**Six-axis paint-spraying robot arm, 6 kg**

**Who needs it, and why**
- Job shops and furniture makers still spray by hand in solvent-laden booths. They want an arm that carries the gun while the painter stays outside.
- We expect to sell 200 a year.

**Work**
- Payload: 6 kg, with its centre up to 100 mm ahead of the tool face. The face must take 180 N (the payload at 3 g).
- Tool face reaches at least 1,350 mm from the base's turning axis, on every side of the base.
- The gun tilts at least 100° either way from the forearm's line.
- Between parts, the gun swings sideways at 3 m/s at 1,350 mm, and is up to speed within 0.3 s.
- Positions repeat within ±0.5 mm.

**Booth**
- Overspray, solvent and wash water: IP65.
- Vapour may ignite: the arm must be certifiable to IEC 60079.
- None of the arm's own cables lies in the spray. The gun's hoses may.
- The controls stand outside the booth. Plant air at 6 bar is available.

**Fits**
- Tool face to ISO 9409-1-40-4-M6.
- Existing floor plates: four M16 anchors and two 12 mm pins on a 536 mm circle.
- Foot within a 700 mm circle; mass at most 200 kg.

**Safety**
- The three main axes have end stops that hold at full speed with full payload. Parts may need renewing after a blow.

**Cost**
- Works cost at most €20,000 an arm.
- Patterns and tools at most €80,000 in all.

---

## What the gun asks of each joint

I split the reach into a 600 mm lower arm and a forearm of 690 mm to the wrist centre, 55 mm above the elbow axis, with 215 mm more to the tool face. Stretched, that is 600 + √(905² + 55²) = 1,507 mm.

Estimated link masses with their drives are 35 kg (lower arm), 29 (elbow), 13 (forearm), 7 (wrist) and 1 (flange). Held out level with the gun, J2 carries (35×0.25 + 29×0.6 + 13×1.09 + 7×1.29 + 1×1.5 + 6×1.6) × 9.81 ≈ 593 N m.

For the sideways swing, 3 m/s at 1.35 m is 2.22 rad/s. The stretched arm and its drive have about 72 kg m² (estimate), so J1 needs 72 × 2.22 / 0.3 = 533 N m.

## Solvent vapour and the main choices

| Question | Chosen | Set aside, and why |
|---|---|---|
| Ignition | Standard servomotors in a sealed arm flushed with air | Flameproof motors: six special, heavier units work against the cost aim |
| Own cables | Through hollow joints | An outside hose pack: it lies in the spray |
| Weight on J2 | Motor alone | A balancer: 702 N m rated already exceeds 593 |
| J5 and J6 drives | Motors in forearm and wrist | Shafts and bevel gears from the elbow: they would compete with the cables for J4's 29 mm hollow |
| Housings | Aluminium sand castings | Iron: about 100 kg of the arm is neither motor nor reducer, and iron weighs 2.7 times as much, so 200 kg is lost. Die casting: its dies would break the tooling limit |

The arm holds about 145 litres. Five changes in five minutes need 145 l/min, so the outlet's flow switch proves 150 before power comes on. The volume is an estimate, so it must be measured and the purge timer set by it. After the purge, about 5 mbar is held. The cabinet outside the booth feeds the inlet with 4.5 of the plant's 6 bar. Air enters at the pedestal, runs by tube to the wrist and returns through the links. The motors' absolute encoders are of the battery-less kind, since back-up cells would stay live without purge air.

## Three heavy joints from one pattern

One arcminute of play at 1.5 m is 0.44 mm, so an ordinary gearbox with several arcminutes is out. J1 to J3 use hollow cycloidal reducers with their own main bearings. A 20-tooth pinion drives a centre wheel round the cable tube, and the motor stands beside it. One pinion serves all three.

| Axis | Motor | Ratio | Rated / peak, N m | Needed, N m |
|---|---|---|---|---|
| J1 | 750 W | 163 | 311 / 933 | 533 to accelerate |
| J2 | 1,500 W | 184 | 702 / 2,107 | 593 to hold |
| J3 | 750 W | 146 | 265 / 662 | about 180 to hold |
| J4, J5 | 400 W | 85 | 51 / 127 | about 24 to hold at J5 |
| J6 | 100 W | 50 | 12 / 38 | 3, with the payload 50 mm off axis |

A 400 W motor on J1 would peak at 3 × 1.27 × 162.7 × 0.8 = 496 N m, short of 533. A 750 W motor on J2 would hold only 2.39 × 183.75 × 0.8 = 351 N m.

## A slim wrist on one cheek

J4 and J5 each have the same hollow size 25 strain-wave unit and a 20:34 toothed belt. At 3 g, payload and links tilt the J4 unit by about 180 × 0.83 + 8.5 × 29.4 = 400 N m, where 8.5 kg m is the links' mass times lever. The unit allows 258. A 100 × 125 × 13 ball bearing therefore carries the neck 85 mm ahead of the unit's own bearing.

The wrist hangs on one cheek of the forearm, which leaves the other side open. The cheek is a channel 33 mm deep. A lip 8 mm thick, reaching 15 mm inward from the wall, stiffens its rim. The wrist's rear corners are clipped by 26 mm, so they swing at √(142² + 61²) = 154.5 mm and pass the forearm lid's screw heads at 157.8. Unclipped, they would swing at 166.5 and strike.

## A full circle, and still a stop

A fixed dog and post would cost J1 some 19° (28 and 25 mm of width at 160 mm radius). The dog therefore hangs on a pivot. The post swings it aside, and J1 stops only at ±182°.

J1 runs at 130°/s, so the blow is ½ × 72 × 2.27² = 186 J. The 25 mm post is unhardened S355 and bends in a pocket with 30 mm of room. It yields at 345 × 2,604 / 117 = 7.7 kN, which over 30 mm is 230 J before hardening is counted. At 160 mm radius that is 1,230 N m, so the motor's 933 can't fold it. Post and bush are renewed after a blow. At 145°/s the blow would be ½ × 72 × 2.53² = 230 J, which leaves nothing over. Pushing on over those 30 mm, the motor would add 933 × 0.03 / 0.16 = 175 J, so it must be cut off at ±180.5°. That is 1.5°, or 11 ms, before the blow.

J2 and J3 have urethane pads, for 220 and 90 J. Over a third of the pads' length, their motors would add 2,107 × 0.0153 / 0.146 = 221 J and 662 × 0.0147 / 0.101 = 96 J, so they too must be cut off half a degree past their limits, 1.5° before the blow. I have yet to show that the pads also cover the arm's weight, which adds up to 593 × 0.0153 / 0.146 = 62 J and 180 × 0.0147 / 0.101 = 26 J; if not, they must grow or the speeds drop. Squeezed by a third, a J2 pad peaks near 2 × 220 / 0.0153 = 29 kN, or 4.2 kN m at its 146 mm radius. Eight M8 screws hold 8 × 20 kN × 0.15 × 0.162 = 3.9 kN m by friction, so the dowels share the peak. 

## Cables that twist and don't bend

Cables cross each of J1 to J5 on its axis, between two clips closed at mid travel. At J1, 180° over about 0.69 m is 260° a metre, in cable made for 360. Tube bores of 44 mm (J1, J2) and 31 (J3), and sleeve bores of 23 (J4, J5), pass finished plugs. Trunk and wrist harness part at couplers behind the elbow's back lid.

## Making 200 a year

| Pieces | Material | Process, and what it asks |
|---|---|---|
| Pedestal, links, gear housings, covers | A356 | Sand casting, milled at the seats; draft, and walls mostly of 6 to 7 mm |
| Neck, nose | 6061-T6 | Turned, drilled |
| Pinions, centre wheels | 16MnCr5 | Hobbed, case-hardened; room for the hob to run out |
| Cable tubes, tool flange | C45 | Turned |
| Large pulleys | 6061-T6 | Turned, grooves milled |
| Lids, belt guard | 5052-H32 | Laser-cut, flat |
| Connector panel, motor plates | S235 | Laser-cut, tapped, zinc plated |
| Harness brackets | DC01 | Laser-cut, bent |
| Gaskets | FKM sponge | Cut from sheet |
| J1 dog | 42CrMo4 | Laser-cut, hardened to 36 HRC |

Motors, reducers, bearings, seals, belts, connectors and purge valves are bought.

## Building and opening it

1. Build each main drive on the bench.
2. Join pedestal, J1 drive and shoulder. Slide the J2 drive into the shoulder's side and hang the lower arm on it.
3. Fit the J3 and J4 drives to the elbow, and the elbow to the arm.
4. Add neck and forearm, lay the wrist harness through them and close the forearm's lid. Then add wrist and nose.
5. Pull in the trunk harness, close the clips, fill with grease and fit the other covers.

Lids at shoulder, elbow, forearm and wrist open on the plugs and the J4 belt, and the belt cover on that of J5. Notches at each joint set its zero.

## Check against the brief

| Target | Verdict |
|---|---|
| 6 kg, 100 mm ahead | Met by the drives: J2 needs 593 of 702 N m, J5 24 of 51; what the closed arm's heat takes off the motors' ratings is to be worked out |
| 180 N at the tool face | Met by the drives for short loads only: J2 needs about 770 N m and J3 about 280, over their rated 702 and 265 but within their peaks; structure to be tested |
| 1,350 mm, every side | Met: 1,507 mm, J1 ±180° |
| Tilt 100° | Met: ±120° |
| 3 m/s in 0.3 s | Met on estimated inertia: 130°/s against 127 needed |
| ±0.5 mm | To be tested |
| IP65 | To be tested |
| IEC 60079 | Not met: the main connector's hood is not a certified part. Certified cable glands must replace the connector; their number and price, the room at the panel and the harness's way through them are to be worked out. The rest is to be certified |
| Cables out of the spray | Met from the connector panel to the wrist; the supply leads to the panel must be laid clear of the spray |
| Tool face, floor plate | Tool face met: four M6 and a 6 mm pin hole on a 40 mm circle. Floor plate met in size only (four M16, two 12 mm, on 536 mm): both pin holes are round and may bind on existing pins, so one must become a slot |
| 700 mm circle | Met: 600 mm |
| 200 kg | Met on an estimate of 163 kg; to be weighed |
| End stops | To be tested, one blow each with the drive live; J1's margin is thin (230 J against 186), and gone if its motor pushes on; the pads of J2 and J3 are overloaded if theirs do, and perhaps by the arm's weight alone. The cut-off isn't in the model yet, and must work apart from the drive that it guards |
| €20,000, and €80,000 for tools | Not costed, nor is the extra price of battery-less encoders known: parts, patterns and tools must be priced before release; sand patterns, standard motors, one pinion and one J4/J5 unit serve it |

Trade-offs I accept:
- J3 goes down to 28° only, and its lug meets the pad at 30°. With the lower arm leaning back 5°, the forearm meets the shoulder at J3 = 54°, and from 48° with J4 turned by 60°, so a lug at 52° would come too late. Squeezed by a third, the pad gives 14.7 mm at 101 mm radius, or 8.3°, and so holds at 38.3°. There the axes of J2 and J4 are 600 × sin 46.7° + 55 = 492 mm apart. The shoulder's farthest corner lies 300 mm from J2 and the belt cover swings at 182 about J4, so 10 mm are left however J2 and J4 stand, provided that J3's motor is cut before the blow and its pad bears the weight too. This costs 22° of downward travel. The controller must still keep the forearm off J1 housing, pedestal and floor.
- The J4 stop has no buffer. Its mild-steel bar bends and is renewed. J5 and J6 have no hard stop, so the controller alone limits them.
- The lower arm's side wall and the elbow's belly may hold shrink voids, so the first castings are sectioned there. This stays open: if voids show, feeders or chills must be added.

The model below still has the connector in place of the certified glands, and two round pin holes in the foot; release waits for both changes.

design.py (build123d, millimetres) builds the pieces and their assembly, and ends with product, the parts list, where each made piece names the folder of its shop programs. Its other words: bodies: what moves as one, the first standing still; joins: how the copies of a body hold; joints: a tree, each at 0 in the pose drawn; stops: copies that meet at the end of a range; couples: gears, screws, belts and cables; followers: pushed along until they touch; cables: drawn only; order: each copy with the way it comes from, and how far; show: about six seconds of the product at work; stands: false if it is held, hung or bolted down; mounted: what a wall, door or bench holds; pushed: stays until it is moved on; yearly: how many are made in a year; spec: the ratings, loads, sizes and flows of such a product; drives: what moves each axis; tools: tool points with their payload; tolerances: datums, sizes and fits that matter, by piece. Part 1 of 5:

FILE: design.py
"""Six-axis spray-painting arm, 6 kg: sealed castings, hollow joints, and all cables inside."""

import math
from collections import defaultdict
from functools import cache
from typing import NamedTuple

from build123d import *


# ---------------------------------------------------------------- axes
J2_HEIGHT, ARM_LENGTH, ARM_LEAN = 660, 600, 5
J4_OFFSET, FOREARM_LENGTH, FLANGE_REACH = 55, 690, 215
RANGES = {"J1": (-180, 180), "J2": (-70, 130), "J3": (-185, 28),  # J3's lower pad is fully squeezed before forearm and shoulder can meet
          "J4": (-170, 170), "J5": (-120, 120), "J6": (-360, 360)}
OVERRUN = 2  # degrees from the controller's limit on J1 to J3 to the hard stop

# ---------------------------------------------------------------- shop sizes
WALL, DRAFT, LEAD = 6, 1.2, 0.5  # cast wall; draft; lead-in chamfer
SLOPE = math.tan(math.radians(DRAFT))
SLIP, RUN = 0.03, 0.1  # play of a pilot in its H7 seat; play between the parts of a bought unit
EASY, TIGHT, K5 = 0.14, 0.02, 0.01  # play of a large pilot in a milled seat; interference of keys; of a bearing's inner ring
GASKET, GASKET_GAP, LID = 3, 2, 3  # closed-cell FKM sponge, the same when squeezed, aluminium lids
GASKET_RINGS = {4: (4.3, 7, GASKET_GAP), 5: (5.3, 8, GASKET_GAP)}  # one in each hole of a gasket takes the screw's force and sets the squeeze
PITCH = {3: 0.5, 4: 0.7, 5: 0.8, 6: 1, 8: 1.25, 10: 1.5, 12: 1.75, 14: 1.5, 16: 1.5, 20: 1.5}  # M14 to M20 are the fine threads of ports and bulkhead sockets
TAP_DRILL = {3: 2.5, 4: 3.3, 5: 4.2, 6: 5, 8: 6.8, 10: 8.5, 12: 10.2, 14: 12.5, 16: 14.5, 20: 18.5}
CLEARANCE = {3: 3.4, 4: 4.5, 5: 5.5, 6: 6.6, 8: 9, 10: 11, 12: 13.5, 16: 18}
CAP_HEAD = {3: (5.5, 2.5), 4: (7, 3), 5: (8.5, 4), 6: (10, 5), 8: (13, 6), 10: (16, 8), 12: (18, 10)}  # ISO 4762: head, key
COUNTERBORE = {3: 6.5, 4: 8, 5: 9.5, 6: 11, 8: 14.5, 10: 18, 16: 33}
BUTTON_HEAD = {4: (7.6, 2.2, 2.5), 5: (9.5, 2.75, 3)}  # ISO 7380: head, height, key
WASHER = {4: (4.3, 9, 0.8), 6: (6.4, 12, 1.6), 8: (8.4, 16, 1.6), 10: (10.5, 20, 2), 12: (13, 24, 2.5)}  # ISO 7089: bore, outside, thickness
BONDED_SEAL = (5.7, 10, 1)  # under the heads of M5 lid screws whose taps go through
GLAND = {1.5: (2.1, 1.15), 2: (2.8, 1.5)}  # O-ring cord: width and depth of its groove
TOOTHED_WASHER = (5.3, 10, 0.6)  # DIN 6798 A, under each earth lug
DOWEL_D, DOWELS = 8, {4: 12, 6: 16, 8: 20, 10: 30}  # ISO 2338: the length of each size
DOWEL_FLOAT = 0.5  # how far a dowel may lie off the middle of its slot, each way
STOP_DOWEL_ZONE = 0.02  # position of the two dowel holes of a stop
CENTRE = ((0, 0),)


def polar(r, angle):
    return r * math.cos(math.radians(angle)), r * math.sin(math.radians(angle))


def circle_of(d, count, first=0):
    return tuple(polar(d / 2, first + k * 360 / count) for k in range(count))


def corners(x, y, at=(0, 0)):
    return tuple((at[0] + a * x, at[1] + b * y) for a, b in ((1, 1), (-1, 1), (-1, -1), (1, -1)))


class Facing(NamedTuple):
    """A flat face at height z of a frame; out is +1 if it looks along the frame's z, -1 if against it."""
    frame: Plane
    z: float
    out: int

    def at(self, x=0, y=0, deep=0):
        return self.frame.location * Pos(x, y, self.z - self.out * deep) * Rot(90 - 90 * self.out, 0, 0)

    def under(self, deep):
        return Facing(self.frame, self.z - self.out * deep, self.out)


class Holes(NamedTuple):
    """A pattern of holes. kind: "clear" for a screw of size d, "tap", "tap through", "ream" or "drill"; sink: depth of a counterbore."""
    side: Facing
    spots: tuple
    kind: str
    d: float
    depth: float
    sink: float = 0

    def seats(self):
        return [self.side.at(x, y, self.sink) for x, y in self.spots]


class Bore(NamedTuple):
    """A round, flat-bottomed seat with a lead-in."""
    side: Facing
    d: float
    depth: float
    at: tuple = (0, 0)
    lead: float = LEAD


class Recess(NamedTuple):
    """A flat-bottomed seat with two round ends."""
    side: Facing
    centres: tuple
    width: float
    depth: float

    def ends(self):
        return self.centres


class DowelSlot(NamedTuple):
    """Takes a dowel beside a pilot or a first dowel. It points at that one, so it holds the angle and leaves their distance free"""
    side: Facing
    pair: tuple
    d: float
    depth: float

    @property
    def width(self):
        return self.d + SLIP

    def ends(self):
        first, second = (Vector(spot) for spot in self.pair)
        return [tuple(second + (second - first).normalized() * way * DOWEL_FLOAT)[:2] for way in (-1, 1)]


def dowel_seats(name, side, pair, d, depth):
    """A reamed hole and a slot, for the two dowels of a gear housing."""
    return {f"{name} dowel": Holes(side, pair[:1], "ream", d, depth), f"{name} slot": DowelSlot(side, pair, d, depth)}


class Mark(NamedTuple):
    """A radial notch between two radii. At a joint's zero, a blade gauge of their width lies in the notches of both its sides"""
    side: Facing
    angle: float
    radii: tuple
    width: float
    depth: float = 1.5

    def ends(self):
        return [polar(r, self.angle) for r in self.radii]


LARGE_MARK, SMALL_MARK = 6, 3
FLAT = Plane.XY
ALONG_X = Plane((0, 0, 0), x_dir=(0, 1, 0), z_dir=(1, 0, 0))  # its x and y are the piece's y and z
ALONG_Y = Plane((0, 0, 0), x_dir=(-1, 0, 0), z_dir=(0, 1, 0))  # its x and y are the piece's -x and z


def radial(angle, z):
    """A frame on the z axis that looks outward at an angle; its x is the piece's z."""
    return Plane((0, 0, z), x_dir=(0, 0, 1), z_dir=(*polar(1, angle), 0))


# ---------------------------------------------------------------- servomotors with brake and absolute encoder
class Motor(NamedTuple):
    watts: int
    torque: float
    square: float
    length: float
    flange: float
    pilot: float
    pilot_height: float
    pcd: float
    screw: int
    screws: int
    shaft: float
    shaft_length: float
    key: tuple  # width, length, distance of its middle from the flange
    socket: int  # thread of the power socket
    grams: int

    def spots(self, x=0):
        return tuple((x + a, b) for a, b in circle_of(self.pcd, self.screws, 45))

    def sockets(self):
        """Thread and height of the power socket and of the encoder's, whose plugs don't fit each other."""
        return (self.socket, self.length - 2.8 * self.socket), (ENCODER_SOCKET, self.length - 1.5 * ENCODER_SOCKET)


MOTOR_1500 = Motor(1500, 4.78, 100, 190, 12, 95, 4, 115, 8, 4, 19, 35, (6, 20, 21), 23, 5600)  # ordered with a short shaft, to share the pinion
MOTOR_750 = Motor(750, 2.39, 80, 150, 10, 70, 4, 90, 5, 4, 19, 35, (6, 20, 21), 16, 3100)
MOTOR_400 = Motor(400, 1.27, 60, 126, 8, 50, 3, 70, 4, 4, 14, 30, (5, 16, 19), 12, 1700)
MOTOR_100 = Motor(100, 0.32, 40, 105, 6, 30, 2.5, 46, 4, 2, 8, 25, (3, 12, 18), 12, 620)
ENCODER_SOCKET, SOCKET_HEIGHT, PLUG_LENGTH, KEYWAY_RISE = 8, 7, 24, {6: 2.8, 5: 2.3, 3: 1.4}  # keyway depths to DIN 6885; the 8 shaft comes with a 3 key
EFFICIENCY, OVERLOAD = 0.8, 3

# ---------------------------------------------------------------- main drives J1 to J3
# A drive's frame: z = 0 where the reducer's case lies on the gear housing, +z toward the motor, which stands on +x.
MODULE, PINION_TEETH, BACKLASH = 1.5, 20, 0.06
HOUSING_HEIGHT, CASE_SPIGOT, BOLT_RING_HEIGHT, HOUSING_PLATE, TOWER_PLATE = 75, 10, 31, 8, 18
WHEEL_Z, WHEEL_WIDTH, WHEEL_SPIGOT, BEARING_Z, SEAL_LIP = 13, 13, 3, 50, 4
WHEEL_SHOULDER, BEARING_FLOAT = BEARING_Z - WHEEL_Z, 0.5  # the reducer locates the wheel, so its bearing's outer ring floats in an H7 seat
PINION_Z, PINION_HUB_D, PINION_HUB, PINION_NECK_D, PINION_WIDTH, PINION_LENGTH = 69, 31, 31, 25, 15, 57
PINION_BORE = MOTOR_750.shaft_length - (HOUSING_HEIGHT - PINION_Z)
PINION_KEYWAY, PINION_UNDERCUT_D = PINION_BORE - 4, 25
TUBE_FLANGE, CARRIER_PILOT, GREASE_PORT, GREASE_WAY = 4, 3, 8, 6
GREASE_RING = (10, 2)  # the O-ring round the grease way, where it crosses from a carrier into its casting


class Hub(NamedTuple):
    """What lies round the hollow of a main joint: centre wheel, its bearing, cable tube and shaft seal."""
    teeth: int
    bore: float
    pcd: float
    windows: tuple  # lightening holes in the wheel: diameter, circle
    bearing: tuple  # bore, outside, width
    tube: tuple  # outside, bore, length above its flange
    seal: tuple  # bore, outside, width
    pinion_way: float  # bore round the pinion; at J3 it passes between two taps of the reducer's case

    @property
    def offset(self):
        return MODULE * (self.teeth + PINION_TEETH) / 2

    @property
    def spigot(self):
        return self.bore + 5

    @property
    def tube_pcd(self):
        return self.tube[0] + 20

    @property
    def tube_flange(self):
        return self.tube[0] + 32


class Drive(NamedTuple):
    """A hollow cycloidal reducer, with the hub and the motor that drive it."""
    name: str
    d: float
    pilot: float
    flange: float
    case_bolts: tuple  # size, count, circle
    carrier: float
    reach: float
    hollow: float
    carrier_bolts: tuple
    ratio: float
    limits: tuple  # rated and starting torque of the reducer
    grams: int
    hub: Hub
    motor: Motor
    web: float  # of the casting on the carrier
    mount: tuple  # screws of the gear housing: size, count, circle

    def case_spots(self):
        return circle_of(self.case_bolts[2], self.case_bolts[1], 180 / self.case_bolts[1])

    def carrier_spots(self):
        return circle_of(self.carrier_bolts[2], self.carrier_bolts[1], 180 / self.carrier_bolts[1])

    def pin_spots(self):
        return (polar(self.carrier_bolts[2] / 2, 0),)

    def drain_spots(self):
        return (polar(self.carrier_bolts[2] / 2, 4 * 360 / self.carrier_bolts[1]),)

    def mount_spots(self):
        return circle_of(self.mount[2], self.mount[1], 180 / self.mount[1])

    def dowel_spots(self):
        return tuple(polar(self.mount[2] / 2, way * 720 / self.mount[1]) for way in (1, -1))


LARGE_HUB = Hub(100, 53, 76, (24, 112), (60, 78, 10), (50, 44, 154), (50, 65, 8), 40)
SMALL_HUB = Hub(80, 39, 62, (18, 88), (45, 58, 7), (36, 31, 138), (36, 47, 7), 34)
J1 = Drive("RV-50C", 222, 182, 20, (10, 8, 204), 160, 58, 66, (10, 9, 125), 32.54, (490, 1225), 14600, LARGE_HUB, MOTOR_750, 18, (8, 6, 260))
J2 = Drive("RV-100C", 250, 210, 22, (10, 12, 233), 185, 62, 73, (12, 9, 150), 36.75, (980, 2450), 19500, LARGE_HUB, MOTOR_1500, 14, (8, 8, 324))
J3 = Drive("RV-27C", 181, 150, 18, (8, 12, 166), 130, 48, 43, (8, 8, 100), 36.57, (265, 662), 8500, SMALL_HUB, MOTOR_750, 12, (8, 5, 208))
J1_SEAT_Z, J2_SEAT_Y, J3_SEAT_Y = 360, -218, -225
J1_FRAME = Plane((0, 0, J1_SEAT_Z), x_dir=(-1, 0, 0), z_dir=(0, 0, 1))  # in the pedestal
J1_IN_SHOULDER = J1_FRAME.offset(-J2_HEIGHT)
J2_FRAME = Plane((0, J2_SEAT_Y, 0), x_dir=(0, 0, 1), z_dir=(0, 1, 0))  # in the shoulder and in the lower arm
J3_FRAME = Plane((0, J3_SEAT_Y, 0), x_dir=(-1, 0, 0), z_dir=(0, 1, 0))  # in the elbow
J3_IN_ARM = Plane((0, J3_SEAT_Y, ARM_LENGTH), x_dir=(-1, 0, 0), z_dir=(0, 1, 0))
RING_D, J2_FLANGE_D, J2_FLANGE, J2_PILOT_D, J2_PILOT, BARREL_D, J3_STEP_D, J3_STEP = 290, 356, 16, 302, 4, 250, 228, 25
MOUNT_BOSS, MOUNT_SINK, MOTOR_ROOM = 22, 9, 3
J3_LAND, J3_LAND_D = (40, 112), 266  # widens the J3 housing's sealing face behind the motor


def carrier_features(drive, frame):
    """Pilot, bolt holes, dowel hole, grease outlet with its gland, and tube seat of the casting that lies on a reducer's carrier."""
    inner, outer = Facing(frame, -drive.reach + CARRIER_PILOT, 1), Facing(frame, -drive.reach - drive.web, -1)
    tube = drive.hub.tube[0]
    return {"pilot": Bore(inner, drive.carrier + EASY - SLIP, CARRIER_PILOT),
            "tube seat": Bore(outer, tube, drive.web),
            "gland": Bore(outer, tube + 2 * GLAND[2][0], GLAND[2][1], lead=0),
            "bolts": Holes(outer, drive.carrier_spots(), "clear", drive.carrier_bolts[0], drive.web),
            "dowel": Holes(outer, drive.pin_spots(), "ream", DOWEL_D, drive.web + 1),
            "drain": Holes(outer, drive.drain_spots(), "tap through", GREASE_PORT, drive.web - GLAND[2][1]),
            "drain gland": Bore(inner.under(CARRIER_PILOT), GREASE_RING[0] + 2 * GREASE_RING[1], GLAND[2][1], drive.drain_spots()[0], 0),
            "tube taps": Holes(outer, circle_of(drive.hub.tube_pcd, 4, 45), "tap", 4, 7.5)}


# ---------------------------------------------------------------- fixings of the harness
# A rubber-lined clip (DIN 3016, M5) grips the bundle on each side of every joint; it is named by its bore.
J1_CLIP, ARM_CLIP, J4_CLIP, J5_CLIP = 28, 22, 16, 13
CLIP_BAND, CLIP_WALL, CLIP_TAB, CLIP_BOSS = 12, 2.5, 2, (44, 16)
SHORT_STANDOFF, LONG_STANDOFF, STANDOFF_STUD, STANDOFF_HOLE = 30, 70, 6, 12
EARTH_R, LUG, LUG_END = 48, 1, (14, 0, 4)  # earth screws on the back of a carrier's web; a lug's thickness, and where its lead leaves it
BRACKET_SPOTS, BRACKET_LEG, BRACKET_HEIGHT, BRACKET_WIDTH, BRACKET_SHEET = ((-52, 12), (-52, -12)), -27, 110, 60, 3
# Trunk and wrist harness meet behind the elbow's back lid, with slim plugs on both sides of five bulkhead couplers in the shelf of a bracket.
COUPLING_FRAME = Plane((-165, 46, 0), x_dir=(0, 0, 1), z_dir=(-1, 0, 0))  # in the elbow
COUPLING_TOP, COUPLING_SHELF, COUPLING_DEPTH, COUPLING_WIDTH = 78, -27, 58, 72
COUPLING_SPOTS, COUPLING_LUG, COUPLING_LUG_AT = ((36, 10), (36, 28)), (12, 98, 9), (36, 49)  # its screws, and the cast lug that takes them
COUPLER_COLLAR, COUPLER_STUD, LOCK_NUT, UNION_LENGTH = 4, 9, 4, 14
COUPLERS = {"J5 power": (16, (-14, 44)), "J6 power": (16, (14, 44)), "J5 encoder": (14, (-24, 20)), "J6 encoder": (14, (24, 20)), "air": (14, (0, 20))}  # thread, place


def clip_reach(bore):
    """From a clip's screw to the middle of its bundle."""
    return bore / 2 + 8


def earth_taps(web, *angles):
    return Holes(web, tuple(polar(EARTH_R, angle) for angle in angles), "tap", 5, 8.5)


BRACKET_TAP = Holes(Facing(ALONG_X, BRACKET_LEG, 1), ((clip_reach(J1_CLIP), BRACKET_HEIGHT - 10),), "tap through", 5, BRACKET_SHEET)
COUPLING_TAP = Holes(Facing(FLAT, BRACKET_SHEET, 1), ((COUPLING_TOP - 10, clip_reach(J4_CLIP)),), "tap through", 5, BRACKET_SHEET)
SHELF_SIDE = Facing(ALONG_X, COUPLING_SHELF, 1)
COUPLER_HOLES = [Holes(SHELF_SIDE, (spot,), "drill", thread + 0.5, BRACKET_SHEET) for thread, spot in COUPLERS.values()]

# ---------------------------------------------------------------- hard stops
class Stop(NamedTuple):
    """J2 and J3: a dowelled steel block on the gear housing has a urethane pad screwed to each end, and two lugs of the lower arm meet the pads"""
    r: float  # its place on the housing
    angle: float
    block: tuple  # length, width, height
    mitre: float  # the ends lean to follow the circle
    screw: tuple  # size, length
    spots: tuple
    pins: tuple
    pad: tuple
    pad_screw: tuple  # size, length
    lug: float  # length

    def top(self):
        return Facing(FLAT, self.block[2], 1)

    def holes(self):
        return Holes(self.top(), self.spots, "clear", self.screw[0], self.block[2], self.screw[0] + 1)

    def pin_holes(self):
        return Holes(self.top(), self.pins, "ream", STOP_DOWEL, self.block[2] + 1)

    def end(self, way, beyond=0):
        """A place on the block, so far out from one of its mitred ends; its x points away from the block."""
        return Pos(way * self.block[0] / 2, 0) * Rot(0, 0, 90 - way * (90 + self.mitre)) * Pos(beyond, 0)

    def pad_spots(self):
        return tuple((0, share * self.pad[2]) for share in (0.25, 0.75))

    def end_taps(self):
        d, length = self.pad_screw
        return [Holes(Facing(Plane(self.end(way) * ALONG_X.location), 0, 1), self.pad_spots(), "tap", d, length - PAD_FLOOR + 1) for way in (1, -1)]

    def pad_holes(self):
        """The screws' heads lie deeper than the pad is ever squeezed."""
        face, d = Facing(ALONG_X, self.pad[0] / 2, 1), self.pad_screw[0]
        return [*(Bore(face, WASHER[d][1] + 1, self.pad[0] - PAD_FLOOR, spot, 0) for spot in self.pad_spots()),
                Holes(face.under(self.pad[0] - PAD_FLOOR), self.pad_spots(), "clear", d, PAD_FLOOR)]


# Squeezed by a third, a pad of J2 takes 220 J and one of J3 90 J: the stretched arm and its drive at full speed.
J2_STOP = Stop(146, 208, (76, 36, 60), 23, (10, 70), ((-10, -7), (10, -7)), ((-26, -7), (26, -7)), (46, 36, 60), (6, 25), 56)
J3_STOP = Stop(101, 0, (58, 20, 42), 28, (8, 50), ((-13.5, 0), (13.5, 0)), CENTRE, (44, 22, 42), (4, 20), 26)
STOP_DOWEL, PAD_FLOOR = 10, 12  # the urethane under a pad's screws
LUG_GAP, LUG_PLAY, LUG_BACKING = 3, 4, 12  # a lug's room to the housing and to the reducer's case; what the hub's floor gains under those of J2
# J1: the dog hangs on a pivot. The pedestal's post swings it aside until it lies on a flank of its holder, so J1 turns a full circle.
# The barb that the post then meets stands upright, so it strikes the post square
HOLDER, HOLDER_R, HOLDER_SPOTS, HOLDER_PINS = (90, 42, 32), 146, ((14, -12), (-14, -12)), ((30, -13), (-30, -13))  # its y points outward, its z down
DOG_LENGTH, DOG_WIDTH, DOG_PLATE, DOG_PLAY, DOG_SWING, BARB_DROP = 51, 28, 15, 0.6, 46, 48  # the swung barb's tip lies so far under the pivot
PIVOT_Z, PIVOT_D, PIVOT_SHANK, PIVOT_HEAD, PIVOT_THREAD, FLANK_ANGLE = 17, 16, 25, (24, 11), (12, 18), 45  # shoulder screw ISO 7379
PIVOT_SUNK = PIVOT_SHANK - DOG_PLATE - 1
# The post is of unhardened structural steel, and stands in a socket under a deep pocket of the pedestal. It holds the motor's peak torque, and takes a
# blow at full speed by bending along the pocket. A thin urethane bush closes the pocket's mouth and folds away; both are renewed after a blow
J1_STOP_R, J1_POST_D, J1_POST_LENGTH, J1_POST_EDGE, J1_POST_RISE, J1_POST_PLAY = 160, 25, 190, 2, 18, 0.3
POST_POCKET, POST_POCKET_DEPTH, POST_POCKET_BLEND = ((86, 40), (44, 35)), 110, 4  # length and width at its mouth and at its floor
POST_BOSS, POST_BOSS_FLOOR = ((100, 56), (60, 52)), 7  # the same of its boss, under the roof and at its lower end; the metal under the socket
BUSH, BUSH_SHEET, BUSH_SQUEEZE = (94, 48), 5, 0.5
# J4: a post, spigoted into the neck, meets a bar that lies in the groove of a saddle, 2 degrees past the limit. The bar is of mild steel: it holds
# the motor's peak torque, takes a blow at full speed by bending 8 aside, and is then renewed.
J4_BAR, J4_BAR_X, J4_BAR_Z, J4_BAR_SPOTS = (96, 10, 20), 254, 80, ((-40, 0), (-22, 0))
SADDLE_WIDTH, SADDLE_END, SADDLE_GROOVE = 32, 250, (10.1, 10)
POST_X, POST_SEAT_R, POST_FOOT, POST_STEM, POST_D, POST_LENGTH, POST_SPOTS = 294, 54, (38, 6), (15, 22), 12, 36, ((0, 13), (0, -13))
SEAT, HOUSING_TOP = Facing(FLAT, 0, -1), Facing(FLAT, HOUSING_HEIGHT, 1)
J1_MARK, J2_MARK = 300, 321  # angles of the zero marks on the gear housings; that of J3 is at 0


def stop_place(r, angle):
    """A block on a gear housing's seat: x along the circle, y outward."""
    return Rot(0, 0, angle) * Pos(r, 0) * Rot(0, 0, 90) * SEAT.at()


def stop_spots(place, spots):
    return tuple(tuple((place * Pos(x, y)).position)[:2] for x, y in spots)


def along_swing(length, width):
    """The centres of an obround about the J1 post, which lies along the way of the dog."""
    return tuple((J1_STOP_R, way * (length - width) / 2) for way in (-1, 1))


def lug_places(stop, travel):
    """The middles of the arm's two lugs, which meet the pads just past the ends of the block's travel."""
    return [stop_place(stop.r, stop.angle + ARM_LEAN + end + way * OVERRUN) * stop.end(way, stop.pad[0] + stop.lug / 2) * Rot(0, 0, 90 - 90 * way)
            for way, end in zip((-1, 1), travel)]


J2_LUGS, J3_LUGS = lug_places(J2_STOP, (-RANGES["J2"][1], -RANGES["J2"][0])), lug_places(J3_STOP, RANGES["J3"])


def housing_features(drive):
    """Seats and holes of a gear housing."""
    hub, motor = drive.hub, drive.motor
    shaft, bearing_top = (hub.offset, 0), BEARING_Z + hub.bearing[2] + BEARING_FLOAT
    joint = Facing(FLAT, J2_FLANGE, 1) if drive == J2 else HOUSING_TOP
    found = {"case pilot": Bore(SEAT, drive.pilot + 2 * SLIP, CASE_SPIGOT + 1),
             "bearing seat": Bore(SEAT.under(BEARING_Z), hub.bearing[1] + SLIP, bearing_top - BEARING_Z),
             "relief": Bore(SEAT.under(bearing_top), hub.bearing[1] - 5, 1.5, lead=0),
             "seal seat": Bore(SEAT.under(bearing_top + 1.5), hub.seal[1], HOUSING_HEIGHT - SEAL_LIP - bearing_top - 1.5),
             "tube way": Bore(SEAT.under(HOUSING_HEIGHT - SEAL_LIP), hub.tube[0] + 3, SEAL_LIP, lead=0),
             "case taps": Holes(SEAT, drive.case_spots(), "tap", drive.case_bolts[0], 2 * drive.case_bolts[0] + 1),
             "mount": Holes(SEAT, drive.mount_spots(), "clear", drive.mount[0], joint.z, MOUNT_SINK),
             "motor pilot": Bore(HOUSING_TOP, motor.pilot, motor.pilot_height + 1, shaft, 0),
             "motor gland": Bore(HOUSING_TOP, motor.pilot + 2 * GLAND[1.5][0], GLAND[1.5][1], shaft, 0),
             "pinion way": Bore(HOUSING_TOP.under(motor.pilot_height + 1), hub.pinion_way, HOUSING_HEIGHT - motor.pilot_height - 1 - CASE_SPIGOT, shaft, 0),
             "motor taps": Holes(HOUSING_TOP, motor.spots(hub.offset), "tap", motor.screw, 1.5 * motor.screw + 4.5),
             "grease ports": Holes(HOUSING_TOP, circle_of(hub.bearing[1] + 46, 2, 90), "tap through", GREASE_PORT, HOUSING_PLATE),
             "bracket taps": Holes(HOUSING_TOP, BRACKET_SPOTS, "tap through", 4, HOUSING_PLATE),
             "dowels": Holes(joint, drive.dowel_spots(), "ream", DOWEL_D, DOWELS[DOWEL_D] / 2)}
    if drive == J1:
        place, screws, size, pins, mark = stop_place(HOLDER_R, 0), HOLDER_SPOTS, 10, HOLDER_PINS, Mark(SEAT, J1_MARK, (120, 150), LARGE_MARK)
    else:
        stop = J2_STOP if drive == J2 else J3_STOP
        place, screws, size, pins = stop_place(stop.r, stop.angle), stop.spots, stop.screw[0], stop.pins
        mark = Mark(SEAT, J2_MARK, (158, 183), LARGE_MARK) if drive == J2 else Mark(SEAT.under(J3_STEP), 0, (121, 138), LARGE_MARK)
    return found | {"stop taps": Holes(SEAT, stop_spots(place, screws), "tap", size, 23.5 if drive == J2 else 22.5),
                    "stop dowels": Holes(SEAT, stop_spots(place, pins), "ream", STOP_DOWEL, DOWELS[STOP_DOWEL] / 2), "zero mark": mark}


# ---------------------------------------------------------------- pedestal
FOOT_D, FOOT_HEIGHT, PEDESTAL_D, PEDESTAL_HEIGHT, NECK_D, NECK_TOP, PEDESTAL_WALL = 600, 35, (448, 420), 288, 244, 357, 7
FOOT_BLEND, FOOT_PLATE, FOOT_RIBS, FOOT_BOSS, DOWEL_BOSS = 20, 10, 12, 48, 28  # the foot is hollow
FLOOR_PCD, FLOOR_SINK, CAP_WALL, CAP_TOP, CAP_OVERSIZE = 536, 21, 1.5, 2, 0.7  # four M16 anchors with washers go in from above, each under a flush cap
# The neck is a gutter round the J1 reducer: a V-ring on the reducer's case closes the gap over the carrier, and two holes let wash water out
WELL_SEAT_D, GUTTER, WEEP_D, WEEP_ANGLES = 208, 4, 10, (135, 170)
J1_V_RING, J4_V_RING = (8, 7, 12), (6.5, 5, 8)  # height of the section, width of the body, fitted width
V_RING_STRETCH = 0.021  # the least share by which a V-ring's bore is under its shaft
ROOF, ROOF_RIBS, ROOF_RIB = 12, 8, (8, 24, 80)  # the roof that carries J1; its ribs' thickness, and their depth at the neck and at the wall
PANEL, PANEL_Y, PANEL_Z, PANEL_WINDOW, PANEL_SHEET = 190, 230, 160, 150, 5  # connector panel
PANEL_FRAME = Plane((0, PANEL_Y, PANEL_Z), x_dir=(-1, 0, 0), z_dir=(0, 1, 0))
PANEL_RELIEF = -PANEL / 2 - 4  # the lower edge of the milled face
PANEL_SPOTS = (*corners(85, 85), (85, 0), (-85, 0), (0, 85), (0, -85))
SOLE_D, SOLE_RECESS, SOLE_SPOTS = 454, 8, circle_of(436, 12)  # lid that closes the pedestal from below
SOLE_SIDE = Facing(FLAT, SOLE_RECESS, -1)
J1_STOP_SIDE, J1_POST_AT, J1_POST_DEPTH = Facing(FLAT, PEDESTAL_HEIGHT, 1), (J1_STOP_R, 0), J1_POST_LENGTH - J1_POST_RISE
SHELF, SHELF_AT, SHELF_Z = (72, 18, 16), (-182, 45), 62  # carries the lowest clip, so that the harness twists over the whole height of the pedestal
PEDESTAL_EARTHS, HUB_EARTHS = (200, 240, 320), (240,)  # angles of the earth screws
PEDESTAL = carrier_features(J1, J1_FRAME) | {
    "floor bolts": Holes(Facing(FLAT, FOOT_HEIGHT, 1), circle_of(FLOOR_PCD, 4, 45), "clear", 16, FOOT_HEIGHT, FLOOR_SINK),
    "floor dowels": Holes(Facing(FLAT, 0, -1), circle_of(FLOOR_PCD, 2), "ream", 12, 16),
    "lid recess": Bore(SEAT, SOLE_D + 6, SOLE_RECESS, lead=0),
    "lid taps": Holes(SOLE_SIDE, SOLE_SPOTS, "tap", 4, 8.5),
    "bush seat": Recess(J1_STOP_SIDE.under(-3), along_swing(*BUSH), BUSH[1], BUSH_SHEET + 3),
    "post socket": Bore(J1_STOP_SIDE.under(POST_POCKET_DEPTH), J1_POST_D + J1_POST_PLAY, J1_POST_DEPTH - POST_POCKET_DEPTH, J1_POST_AT, 0),
    "clip tap": Holes(Facing(FLAT, SHELF_Z, -1), (SHELF_AT,), "tap", 5, 10),
    "zero mark": Mark(Facing(J1_FRAME, NECK_TOP - J1_SEAT_Z, 1), J1_MARK, (110, 127), LARGE_MARK, 3),
    "panel taps": Holes(Facing(PANEL_FRAME, 0, 1), PANEL_SPOTS, "tap", 5, 10.5)}
PEDESTAL["earth taps"] = earth_taps(PEDESTAL["bolts"].side, *PEDESTAL_EARTHS)
WELL_SEAT_Z = J1_SEAT_Z + PEDESTAL["pilot"].side.z
WEEPS = [Holes(Facing(radial(angle, WELL_SEAT_Z + 0.5), NECK_D / 2 + 4, 1), CENTRE, "drill", WEEP_D, PEDESTAL_WALL + 9) for angle in WEEP_ANGLES]

# ---------------------------------------------------------------- connector panel
PANEL_OUT, PANEL_IN = Facing(FLAT, PANEL_SHEET, 1), Facing(FLAT, 0, -1)
CONNECTOR_AT, CONNECTOR_FLANGE, CONNECTOR_CUT, CONNECTOR_DEPTH = (0, 46), (140, 43, 5), (113, 35), 22  # bulkhead housing, size 24B
# The purge's two switches and their own socket stand in the lowest row, more than 50 from every other terminal and lead (IEC 60079-11).
PURGE_AT, RELIEF_AT, EARTH_AT, OUTLET_AT, SWITCH_AT, INTERLOCK_AT = ((x, -56) for x in (-64, -39, -20, 5, 36, 62))
AIR_PORT, AIR_TUBE, OUTLET_PORT, OUTLET_BORE, INTERLOCK_PORT = 14, (6, 4), 20, 14, 16  # threads of the ports; outside and bore of the purge tube
INLET_STUD, OUTLET_STUD, OUTLET_LENGTH, SWITCH_LENGTH, INTERLOCK_STUD = 18, 16, 45, 32, 12
PANEL_HOLES = {
    "mount": Holes(PANEL_OUT, PANEL_SPOTS, "clear", 5, PANEL_SHEET),
    "connector": Holes(PANEL_OUT, corners(65, 16, CONNECTOR_AT), "tap through", 4, PANEL_SHEET),
    "inlet and relief": Holes(PANEL_OUT, (PURGE_AT, RELIEF_AT), "tap through", AIR_PORT, PANEL_SHEET),
    "outlet": Holes(PANEL_OUT, (OUTLET_AT,), "tap through", OUTLET_PORT, PANEL_SHEET),
    "switch": Holes(PANEL_OUT, (SWITCH_AT,), "tap through", 5, PANEL_SHEET),
    "interlock": Holes(PANEL_OUT, (INTERLOCK_AT,), "tap through", INTERLOCK_PORT, PANEL_SHEET),
    "earth": Holes(PANEL_OUT, (EARTH_AT,), "tap through", 5, PANEL_SHEET)}

# ---------------------------------------------------------------- shoulder, about the crossing of J1 and J2
SHOULDER_X, SHOULDER_NEAR, SHOULDER_FAR, SHOULDER_TOP, SHOULDER_BOTTOM, SHOULDER_EDGE = 208, -197, 219, 204, -221, 10
ROOF_HALF, ROOF_FRONT, ROOF_BACK, FAR_SIDE_Z, SOLE_HALF = 120, 180, 195, (-124, 36), 114
FACET_TOP, FACET_BOTTOM, EAVES_Z = (100, -95, 68), (140, -80, -62), 190  # corner facets: x on the side, y on the front, z on the edge
SHOULDER_BOSS_D, SHOULDER_PAD_D, SHOULDER_HOLE_D, SHOULDER_WALL, RIM, SHOULDER_BLEND = 372, 300, 190, 7, 10, 8
SHOULDER_RING = 14  # the flange that takes J2: thick enough to feed its screw bosses as the casting freezes
SOLE_PLATE, SOLE_RIB = 10, (10, 40)  # the floor on J1; thickness and height of the ribs from its screws to the front and back walls
HATCH, HATCH_RIM, HATCH_CORNER, HATCH_Z = (230, 250), 18, 50, -22  # service opening at the back
HATCH_FRAME = Plane((-SHOULDER_X - 3, 0, HATCH_Z), x_dir=(0, -1, 0), z_dir=(-1, 0, 0))
HATCH_SPOTS = (*corners(HATCH[0] / 2 + 9, 62), *corners(58, HATCH[1] / 2 + 9))
EYE_SIDE, EYE_SPOTS, EYE_SEAT, EYE_BOSS = Facing(FLAT, SHOULDER_TOP - 6, 1), ((-100, 90), (-100, -90)), 32, (28, 32)  # for two M12 eye bolts that lift the folded arm
EYE_SEATS = [Bore(EYE_SIDE.under(-3), EYE_SEAT, 3, spot, 0) for spot in EYE_SPOTS]
SHOULDER_SOLE, SHOULDER_SIDE = Facing(J1_IN_SHOULDER, HOUSING_HEIGHT, -1), Facing(J2_FRAME, J2_FLANGE, -1)
SHOULDER = {"J1 taps": Holes(SHOULDER_SOLE, J1.mount_spots(), "tap", 8, 17),
            **dowel_seats("J1", SHOULDER_SOLE, J1.dowel_spots(), DOWEL_D, 12),
            "J2 pilot": Bore(SHOULDER_SIDE, J2_PILOT_D, 28),
            "J2 taps": Holes(SHOULDER_SIDE, J2.mount_spots(), "tap", 8, 16),
            **dowel_seats("J2", SHOULDER_SIDE, J2.dowel_spots(), DOWEL_D, 12),
            "eye taps": Holes(EYE_SIDE, EYE_SPOTS, "tap", 12, 22),
            "lid taps": Holes(Facing(HATCH_FRAME, 0, 1), HATCH_SPOTS, "tap through", 5, WALL)}

# ---------------------------------------------------------------- lower arm, about J2, z along the arm
ARM_PARTING, ARM_EDGE, ARM_BLEND = -300, 16, 10
ARM_ROWS = ((50, 154, -393, -290), (140, 141, -391, -285), (230, 128, -374, -277), (320, 121, -351, -263),
            (410, 118, -331, -238), (490, 121, -322, -213), (570, 118, -321, -205))  # z, half width, outer y, inner y
HUB_D, HUB_OUT, HUB_IN, HUB_BOSS_D, HUB_RIBS = 338, -398, -288, 204, 6
HUB_PLATE = 12  # the floor that carries the arm on J2
HEAD_OUT, HEAD_IN, HEAD_RECESS_D, HEAD_BOSS_D = -335, -202, 237, 146
ARM_WINDOW = 110  # cable way from each hub into the arm
COVER_RIM, COVER_WALL = 6, 4


class Cover(NamedTuple):
    d: float
    dome: float
    pcd: float

    def holes(self):
        return Holes(Facing(FLAT, COVER_RIM + 6, 1), circle_of(self.pcd, 4), "clear", 5, COVER_RIM + 6, COVER_RIM + 2.5)


HUB_COVER, HEAD_COVER = Cover(334, 20, 314), Cover(248, 15, 230)
HUB_FACE, HEAD_FACE = Facing(J2_FRAME, HUB_OUT - J2_SEAT_Y, -1), Facing(J3_IN_ARM, HEAD_OUT - J3_SEAT_Y, -1)
HEAD_FLOOR, HEAD_SEAT_D = CARRIER_PILOT - J3.reach - 1, 146
HEAD_PLATE, HEAD_RIBS, HEAD_RIB = 12, 6, (8, 32)  # the floor that carries all beyond J3; its ribs' thickness, and their height at the wall
HUB_CLIP, HEAD_CLIP = (-108, 130), (-61, -100)  # height of a clip's boss in its joint's frame, and how far from the axis it stands
ARM_HUB = carrier_features(J2, J2_FRAME) | {"web face": Bore(Facing(J2_FRAME, -J2.reach - J2.web - 2, -1), HUB_BOSS_D - 10, 2, lead=0),
                                            "cover taps": Holes(HUB_FACE, HUB_COVER.holes().spots, "tap", 5, 12),
                                            "clip tap": Holes(Facing(J2_FRAME, HUB_CLIP[0], -1), ((HUB_CLIP[1], clip_reach(ARM_CLIP)),), "tap", 5, 10),
                                            "zero mark": Mark(Facing(J2_FRAME, -LUG_GAP, 1), J2_MARK + ARM_LEAN, (150, 172), LARGE_MARK, 3)}
ARM_HUB["dowel"] = DowelSlot(ARM_HUB["pilot"].side.under(CARRIER_PILOT), (*CENTRE, *J2.pin_spots()), DOWEL_D, DOWELS[DOWEL_D] / 2 + 1)
ARM_HUB["earth taps"] = earth_taps(ARM_HUB["bolts"].side, *HUB_EARTHS)
ARM_HEAD = carrier_features(J3, J3_IN_ARM) | {"cover taps": Holes(HEAD_FACE, HEAD_COVER.holes().spots, "tap", 5, 12),
                                              "clip tap": Holes(Facing(J3_IN_ARM, HEAD_CLIP[0], -1), ((clip_reach(ARM_CLIP), HEAD_CLIP[1]),), "tap", 5, 7.5),
                                              "zero mark": Mark(Facing(J3_IN_ARM, HEAD_IN - J3_SEAT_Y, 1), ARM_LEAN, (113, 129), LARGE_MARK, 3)}

# ---------------------------------------------------------------- belt drives J4 and J5
# Their frame: z = 0 where the strain-wave unit lies on its casting, +z toward the pulley; the motor is on +x.
WAVE_D, WAVE_CASE, WAVE_PILOT, WAVE_OUT_D, WAVE_REACH, WAVE_HOLLOW, WAVE_SHAFT, WAVE_SHAFT_END, WAVE_RATIO = 110, 26, 80, 85, 52, 29, 42, 22, 50
WAVE_CASE_SPOTS, WAVE_OUT_SPOTS = circle_of(102, 12, 15), circle_of(77, 16)  # both M4, as on an SHG-25-2UH
PULLEY_SPOTS, SLEEVE_SPOTS, WAVE_PIN, WAVE_PIN_SPOTS = circle_of(35.5, 4), circle_of(40, 3), 4, circle_of(60, 1, 180)
WAVE_DRAG = 0.56  # N m that the seals of the unit take at its input
WAVE_WEB, SLEEVE_D, SLEEVE_BORE, SLEEVE_FLANGE_D, SLEEVE_FLANGE, SLEEVE_LENGTH = 10, 27, 23, 50, 3, 112
BELT_PITCH, BELT_WIDTH, BELT_BACK, BELT_Z, PITCH_LINE = 5, 9, 1.7, 32, 0.57  # HTD 5M
GROOVE_D, GROOVE_DEPTH, GROOVE_FLARE, GROOVE_TIP = 3.2, 2.2, 6, 0.5  # its groove: round floor, flared flanks, rounded tips
PULLEY_TEETH, SMALL_TEETH, PULLEY_Z, PULLEY_LENGTH, PULLEY_FACE, PULLEY_HUB_D = 34, 20, 19, 20, 13, 48
PULLEY_D, SMALL_D = (teeth * BELT_PITCH / math.pi - 2 * PITCH_LINE for teeth in (PULLEY_TEETH, SMALL_TEETH))
J4_CENTRES, J5_CENTRES, J4_BELT, J5_BELT = 107, 232, 350, 600
BELT_TO_MOTOR, MOTOR_PLATE, PLATE_SLOT, PLATE_SPOTS = 19, (68, 104, 4), 6, corners(15, 46)
PULLEY_HOLES = Holes(Facing(FLAT, PULLEY_LENGTH, 1), PULLEY_SPOTS, "clear", 3, PULLEY_LENGTH - CARRIER_PILOT)
SLEEVE_HOLES = Holes(Facing(FLAT, -SLEEVE_FLANGE, -1), SLEEVE_SPOTS, "clear", 3, SLEEVE_FLANGE)
PLATE_TAPS = Holes(Facing(FLAT, MOTOR_PLATE[2], 1), MOTOR_400.spots(), "tap through", 4, MOTOR_PLATE[2])
PLATE_PILOT = Bore(Facing(FLAT, MOTOR_PLATE[2], 1), MOTOR_400.pilot, MOTOR_PLATE[2], lead=0)


def wave_output_features(frame):
    """Pilot, bolt holes, dowel hole and sleeve seat of the piece that lies on a strain-wave unit's output."""
    inner, outer = Facing(frame, CARRIER_PILOT - WAVE_REACH, 1), Facing(frame, -WAVE_REACH - WAVE_WEB, -1)
    return {"pilot": Bore(inner, WAVE_OUT_D, CARRIER_PILOT), "sleeve seat": Bore(outer, SLEEVE_D + 0.2, WAVE_WEB),
            "dowel": Holes(outer, WAVE_PIN_SPOTS, "ream", WAVE_PIN, WAVE_WEB + 1),
            "bolts": Holes(outer, WAVE_OUT_SPOTS, "clear", 4, WAVE_WEB), "sleeve taps": Holes(outer, SLEEVE_SPOTS, "tap through", 3, WAVE_WEB)}


# ---------------------------------------------------------------- elbow, about J3, x along the forearm
ELBOW_ROWS = ((-260, 146, 124, -100, 30, 42, 86), (-165, 147, 180, -135, 22, 56, 100),
              (70, 106, 166, -133, 100, 100, 92), (186, 93, 148, -126, 90, 92, 92))  # x, half width, top, bottom, corner across, up, down
ELBOW_BACK, ELBOW_FRONT, ELBOW_RIM, ELBOW_BOSS_D, ELBOW_HOLE_D = ELBOW_ROWS[0][0], ELBOW_ROWS[-1][0], 18, 262, 150
ELBOW_HATCH, ELBOW_HATCH_Z = (190, 120), 22  # service opening at the back
ELBOW_HATCH_FRAME = Plane((ELBOW_BACK, 0, ELBOW_HATCH_Z), x_dir=(0, -1, 0), z_dir=(-1, 0, 0))
ELBOW_HATCH_SPOTS = (*corners(ELBOW_HATCH[0] / 2 + 9, 22), *corners(42, ELBOW_HATCH[1] / 2 + 9))
ELBOW_BLEND = 16  # where the boss of J3 meets the side
BOX_HATCH, BOX_HATCH_RIM = (122, 108), 15  # the opening behind the wrist, and that at the J4 belt on the elbow's far side
BOX_HATCH_SPOTS = (*corners(36, BOX_HATCH[1] / 2 + 7.5), (BOX_HATCH[0] / 2 + 7.5, 0), (-BOX_HATCH[0] / 2 - 7.5, 0))
SIDE_HATCH_FRAME = Plane((98, 117, 0), x_dir=(-1, 0, 0), z_dir=(0, 1, 0))
HOSE_BOSS, HOSE_TAP = (16, 20), 12  # pairs of blind M6 for the gun's valve and hose clamps: its hoses run outside

J4_PLATE, J4_RING_D, J4_RING_END, J4_BELLY = 14, 152, 266, 89  # the front plate is round about J4, and about a point so far under it
# The unit lies in a cup behind the plate, and a ball bearing in the ring's mouth carries the neck 85 ahead of the unit's own bearing.
# That keeps the tilt on the unit under its 258 N m at the peak torques of J2 and J3
J4_SEAT_X, J4_CUP_D, J4_CUP_BORE, J4_CUP_FLOOR, J4_BEARING, J4_BEARING_X = 160, 130, 114, 12, (100, 125, 13), 251
J4_FRAME = Plane((J4_SEAT_X, 0, J4_OFFSET), x_dir=(0, 0, -1), z_dir=(-1, 0, 0))
J4_BACK, J4_POST_TOP, J4_MOTOR_POST = J4_SEAT_X - ELBOW_FRONT, BELT_Z + BELT_TO_MOTOR - MOTOR_PLATE[2], (48, 17)
J4_LAND_D, J4_LAND = 146, 3  # the back of the plate is milled round this raised land only
J4_SPOTS = (*(polar(84, a) for a in (105, 155, 205, 255)), *((J4_BELLY + x, y) for x, y in (polar(84, a) for a in (75, 25, -25, -75))))
J4_DOWEL, J4_DOWEL_SPOTS = 6, ((40, 84), (40, -84))
ELBOW_SIDE = Facing(J3_FRAME, HOUSING_HEIGHT, -1)
ELBOW = {"J3 taps": Holes(ELBOW_SIDE, J3.mount_spots(), "tap", 8, 17),
         **dowel_seats("J3", ELBOW_SIDE, J3.dowel_spots(), DOWEL_D, 12),
         "J4 taps": Holes(Facing(J4_FRAME, J4_BACK, -1), J4_SPOTS, "tap", 5, 11),
         **dowel_seats("J4", Facing(J4_FRAME, J4_BACK, -1), J4_DOWEL_SPOTS, J4_DOWEL, 10),
         "side lid taps": Holes(Facing(SIDE_HATCH_FRAME, 0, 1), BOX_HATCH_SPOTS, "tap", 4, 8.5),
         "hose taps": Holes(Facing(ELBOW_HATCH_FRAME, 0, 1), ((70, 88), (-70, 88)), "tap", 6, HOSE_TAP),
         "lid taps": Holes(Facing(ELBOW_HATCH_FRAME, 0, 1), ELBOW_HATCH_SPOTS, "tap", 5, 10),
         "coupling taps": Holes(Facing(COUPLING_FRAME, 0, 1), COUPLING_SPOTS, "tap through", 5, COUPLING_LUG[2])}
J4_BAR_SIDE = Facing(Plane((-J4_BAR_Z, 0, J4_SEAT_X - J4_BAR_X), x_dir=(0, 0, -1), z_dir=(-1, 0, 0)), 0, 1)
J4_RING_SIDE = Facing(FLAT, J4_SEAT_X - J4_RING_END, -1)
J4_HOUSING = {"cup": Bore(J4_RING_SIDE, J4_CUP_BORE, J4_RING_END - J4_SEAT_X, lead=0),
              "bearing seat": Bore(J4_RING_SIDE, J4_BEARING[1] + SLIP, J4_RING_END - J4_BEARING_X + 2 * BEARING_FLOAT),  # H7: the outer ring floats
              "pilot": Bore(SEAT, WAVE_PILOT, J4_CUP_FLOOR),
              "case taps": Holes(Facing(FLAT, J4_CUP_FLOOR, 1), WAVE_CASE_SPOTS, "tap through", 4, J4_CUP_FLOOR),
              "mount": Holes(Facing(FLAT, J4_BACK - J4_PLATE, -1), J4_SPOTS, "clear", 5, J4_PLATE, 5.5),
              "dowels": Holes(Facing(FLAT, J4_BACK, 1), J4_DOWEL_SPOTS, "ream", J4_DOWEL, DOWELS[J4_DOWEL] / 2),
              "zero mark": Mark(J4_RING_SIDE, 270, (71, 80), SMALL_MARK),
              "plate taps": Holes(Facing(FLAT, J4_POST_TOP, 1), corners(*PLATE_SPOTS[0], (J4_CENTRES, 0)), "tap", 4, 9),
              "bar taps": Holes(J4_BAR_SIDE, J4_BAR_SPOTS, "tap", 5, 12)}
GROOVE_ENDS = (-J4_BAR[0] / 2, 0), (SADDLE_END - J4_BAR_X + SADDLE_GROOVE[0], 0)

# ---------------------------------------------------------------- forearm, about the wrist centre
BOX_BACK, BOX_FRONT, BOX_NEAR, BOX_HALF, BOX_CHAMFER, BOX_BROW, BOX_CORNER, BOX_EDGE = -294, -168, -141, 97, 36, 22, 27, 5
CHEEK_IN, CHEEK_FLOOR, CHEEK_OUT, CHEEK_R, CHEEK_BACK, J5_SEAT_Y, J5_PAD_D = 89, 97, 122, 87, 2, 86, 124
# The cheek carries the wrist alone, so a lip under the belt cover stiffens its rim along both sides and round its end
CHEEK_WALL, CHEEK_LIP, CHEEK_LIP_THICK, CHEEK_LIP_BLEND = WALL + 1, 15, 8, 3
J5_FRAME = Plane((0, J5_SEAT_Y, 0), x_dir=(-1, 0, 0), z_dir=(0, 1, 0))
J5_PLATE_Z, MOTOR_PAD, MOTOR_WINDOW = BELT_Z - BELT_TO_MOTOR, (80, 106), (68, 78)
# The harness rises inside the J5 belt's loop, and the guard between them is slit, so both come off with nothing unplugged
CABLE_WINDOW, CABLE_WINDOW_AT, OVER_MOTOR = (30, 24), (189, 0), 66
GUARD, GUARD_X, GUARD_Z, GUARD_BOSS, GUARD_SLIT = (218, 108, 25), 63, 46, 14, SLEEVE_D + 4
GUARD_SPOTS = ((136, 32), (60, 38), (60, -38), (136, -32))
NECK_PCD, NECK_PAD = 107, 12
NECK_TUBE_D, NECK_TUBE_BORE, NECK_END, NECK_SPOTS, NECK_PAD_D, NECK_WAY = 120, 88, -295, circle_of(NECK_PCD, 6), 134, 84
NECK_X = J4_SEAT_X + WAVE_REACH - CARRIER_PILOT  # its back face, from J3
NECK_LENGTH = FOREARM_LENGTH + NECK_END - NECK_X
NECK_STEPS = ((J4_BEARING[0] - 1, J4_BEARING_X - 1 - NECK_X), (J4_BEARING[0] + K5, J4_BEARING_X + J4_BEARING[2] - NECK_X),
              (J4_BEARING[0] + 6, J4_RING_END + 1 - NECK_X))  # relief, journal and shoulder of the bearing: diameter, end
BOX_HATCH_X = BOX_FRONT + 3
BOX_HATCH_FRAME = ALONG_X.offset(BOX_HATCH_X)
BELT_COVER_SPOTS = (*((x, way * y) for x, y in ((284, 60), (210, 89), (105, 85), (0, 79)) for way in (1, -1)), (8 - CHEEK_R, 0))
VALVE_SPOTS = ((-276, -94), (-206, -94))  # blind taps in the roof for the gun's trigger valve, each closed by a screw
VALVE_SEAT = (11, 1.5)  # the spot face under each of these screws
VALVE_SEATS = [Bore(Facing(FLAT, BOX_HALF, 1), *VALVE_SEAT, spot, 0) for spot in VALVE_SPOTS]
BELT_COVER_FLANGE, BELT_COVER_HEIGHT, BELT_COVER_INSET = 6, 42, 15
FOREARM = {"neck pilot": Bore(Facing(ALONG_X, NECK_END - CARRIER_PILOT, -1), NECK_TUBE_D + EASY - SLIP, CARRIER_PILOT),
           "neck bolts": Holes(Facing(ALONG_X, NECK_END + NECK_PAD + 1, 1), NECK_SPOTS, "clear", 6, NECK_PAD + 1, 3),
           "neck dowel": Holes(Facing(ALONG_X, NECK_END, -1), circle_of(NECK_PCD, 1, 270), "ream", WAVE_PIN, 7),
           "standoff tap": Holes(Facing(ALONG_X, NECK_END + NECK_PAD, 1), circle_of(NECK_PCD, 1, 150), "tap through", 5, NECK_PAD),
           "guard taps": Holes(Facing(J5_FRAME, GUARD_Z - SHORT_STANDOFF, 1), GUARD_SPOTS, "tap", 5, STANDOFF_STUD + 1.5),
           "hose taps": Holes(Facing(FLAT, -BOX_HALF, -1), ((-240, -40), (-240, -80)), "tap", 6, HOSE_TAP),
           "valve taps": Holes(Facing(FLAT, BOX_HALF - VALVE_SEAT[1], 1), VALVE_SPOTS, "tap", 5, 10),
           "zero mark": Mark(Facing(J5_FRAME, CHEEK_IN - J5_SEAT_Y, -1), 180, (76, 91), SMALL_MARK),
           "J5 pilot": Bore(Facing(J5_FRAME, 0, -1), WAVE_PILOT, CHEEK_FLOOR - J5_SEAT_Y),
           "case taps": Holes(Facing(J5_FRAME, CHEEK_FLOOR - J5_SEAT_Y, 1), WAVE_CASE_SPOTS, "tap through", 4, CHEEK_FLOOR - J5_SEAT_Y),
           "plate taps": Holes(Facing(J5_FRAME, J5_PLATE_Z, 1), corners(*PLATE_SPOTS[0], (J5_CENTRES, 0)), "tap through", 4, J5_SEAT_Y + J5_PLATE_Z - CHEEK_IN),
           "cover taps": Holes(Facing(ALONG_Y, CHEEK_OUT, 1), BELT_COVER_SPOTS, "tap", 4, 10.5),
           "lid taps": Holes(Facing(BOX_HATCH_FRAME, 0, 1), BOX_HATCH_SPOTS, "tap", 4, 8.5)}
J4_IN_NECK = Plane((0, 0, CARRIER_PILOT - WAVE_REACH), x_dir=(1, 0, 0), z_dir=(0, 0, -1))  # the neck's z runs forward from its back face
POST_SIDE = Facing(radial(0, POST_X - NECK_X), POST_SEAT_R, 1)
NECK = wave_output_features(J4_IN_NECK) | {
    "end taps": Holes(Facing(FLAT, NECK_LENGTH, 1), circle_of(NECK_PCD, 6, 90), "tap", 6, 14),
    "end dowel": Holes(Facing(FLAT, NECK_LENGTH, 1), circle_of(NECK_PCD, 1), "ream", WAVE_PIN, DOWELS[WAVE_PIN] / 2),
    "zero mark": Mark(Facing(radial(90, J4_RING_END - NECK_X), NECK_TUBE_D / 2, 1), 0, (12, 22), SMALL_MARK),
    "post seat": Bore(POST_SIDE.under(-POST_FOOT[1]), POST_FOOT[0], POST_FOOT[1], lead=0),
    "post taps": Holes(POST_SIDE, POST_SPOTS, "tap through", 6, POST_SEAT_R - NECK_TUBE_BORE / 2 + 3.5)}
BELT_COVER = {"mount": Holes(Facing(FLAT, BELT_COVER_FLANGE + 1, 1), BELT_COVER_SPOTS, "clear", 4, BELT_COVER_FLANGE + 1, 2)}

# ---------------------------------------------------------------- wrist, about the wrist centre
WRIST_BACK, WRIST_SIDE, WRIST_HALF, WRIST_CLIP, WRIST_EDGE, WRIST_WALL = -142, 84, 87, 26, 4, 5
WRIST_RECESS_D, WRIST_HOLE_D, WRIST_LID_D, WRIST_LID_SPOTS = 120, 112, 144, circle_of(128, 4, 45)
NOSE_X, NOSE_SPIGOT_D, NOSE_SPIGOT, NOSE_SPOTS = 115, 80, 4, circle_of(128, 6, 30)
NOSE_PIN_SPOTS, WRIST_WEB_D = circle_of(128, 1), 108
NOSE_STEPS = ((144, 12), (114, 38), (98, 74))  # diameter, how far it reaches from the wrist's face
NOSE_BORE, J6_MOTOR_Z, J6_SEAT_Z = 66, 39, 51
J6_D, J6_CASE, J6_OUT_D, J6_REACH, J6_PILOT, J6_RATIO = 90, 14, 70, 32, 54, 50  # strain-wave unit, size 20
J6_HUB, J6_CASE_SPOTS, J6_OUT_SPOTS, J6_PIN_SPOTS = 18, circle_of(82, 8, 22.5), circle_of(61, 8, 22.5), circle_of(61, 1)
WRIST_LID_SIDE = Facing(ALONG_Y, LID + GASKET_GAP - WRIST_SIDE, -1)
WRIST = wave_output_features(J5_FRAME) | {
    "lid recess": Bore(Facing(ALONG_Y, -WRIST_SIDE - 1, -1), WRIST_LID_D + 1, LID + GASKET_GAP + 1, lead=0),
    "lid taps": Holes(WRIST_LID_SIDE, WRIST_LID_SPOTS, "tap", 4, 8.5),
    "nose pilot": Bore(Facing(ALONG_X, NOSE_X, 1), NOSE_SPIGOT_D, 11),
    "nose taps": Holes(Facing(ALONG_X, NOSE_X, 1), NOSE_SPOTS, "tap through", 5, 11),
    "nose dowel": Holes(Facing(ALONG_X, NOSE_X, 1), NOSE_PIN_SPOTS, "ream", WAVE_PIN, DOWELS[WAVE_PIN] / 2),
    "standoff tap": Holes(Facing(J5_FRAME, -WAVE_REACH - WAVE_WEB, -1), ((clip_reach(J5_CLIP), 46),), "tap", 5, STANDOFF_STUD + 1.5),
    "zero mark": Mark(Facing(J5_FRAME, WRIST_SIDE - J5_SEAT_Y, 1), 180, (80, 100), SMALL_MARK)}
NOSE = {"mount": Holes(Facing(FLAT, NOSE_STEPS[0][1], 1), NOSE_SPOTS, "clear", 5, NOSE_STEPS[0][1], 4),
        "dowel": Holes(Facing(FLAT, NOSE_STEPS[0][1], 1), NOSE_PIN_SPOTS, "ream", WAVE_PIN, NOSE_STEPS[0][1] + 1),
        "zero mark": Mark(Facing(FLAT, NOSE_STEPS[2][1], 1), 0, (43, 52), SMALL_MARK),
        "case taps": Holes(Facing(FLAT, J6_SEAT_Z, 1), J6_CASE_SPOTS, "tap", 3, 7),
        "motor taps": Holes(Facing(FLAT, J6_SEAT_Z - 4, 1), MOTOR_100.spots(), "tap through", 4, J6_SEAT_Z - 4 - J6_MOTOR_Z)}
# Tool flange to ISO 9409-1-40-4-M6: spigot 50 h8, recess 25 H7, four M6 and a 6 H7 pin hole on a circle of 40.
FLANGE_D, FLANGE_DISC, FLANGE_SPIGOT_D, FLANGE_RECESS_D, FLANGE_RECESS, FLANGE_PCD = 100, 14, 50, 25, 6, 40
FLANGE_X = NOSE_X + J6_SEAT_Z + J6_REACH - CARRIER_PILOT
FLANGE_LENGTH = FLANGE_REACH - FLANGE_X
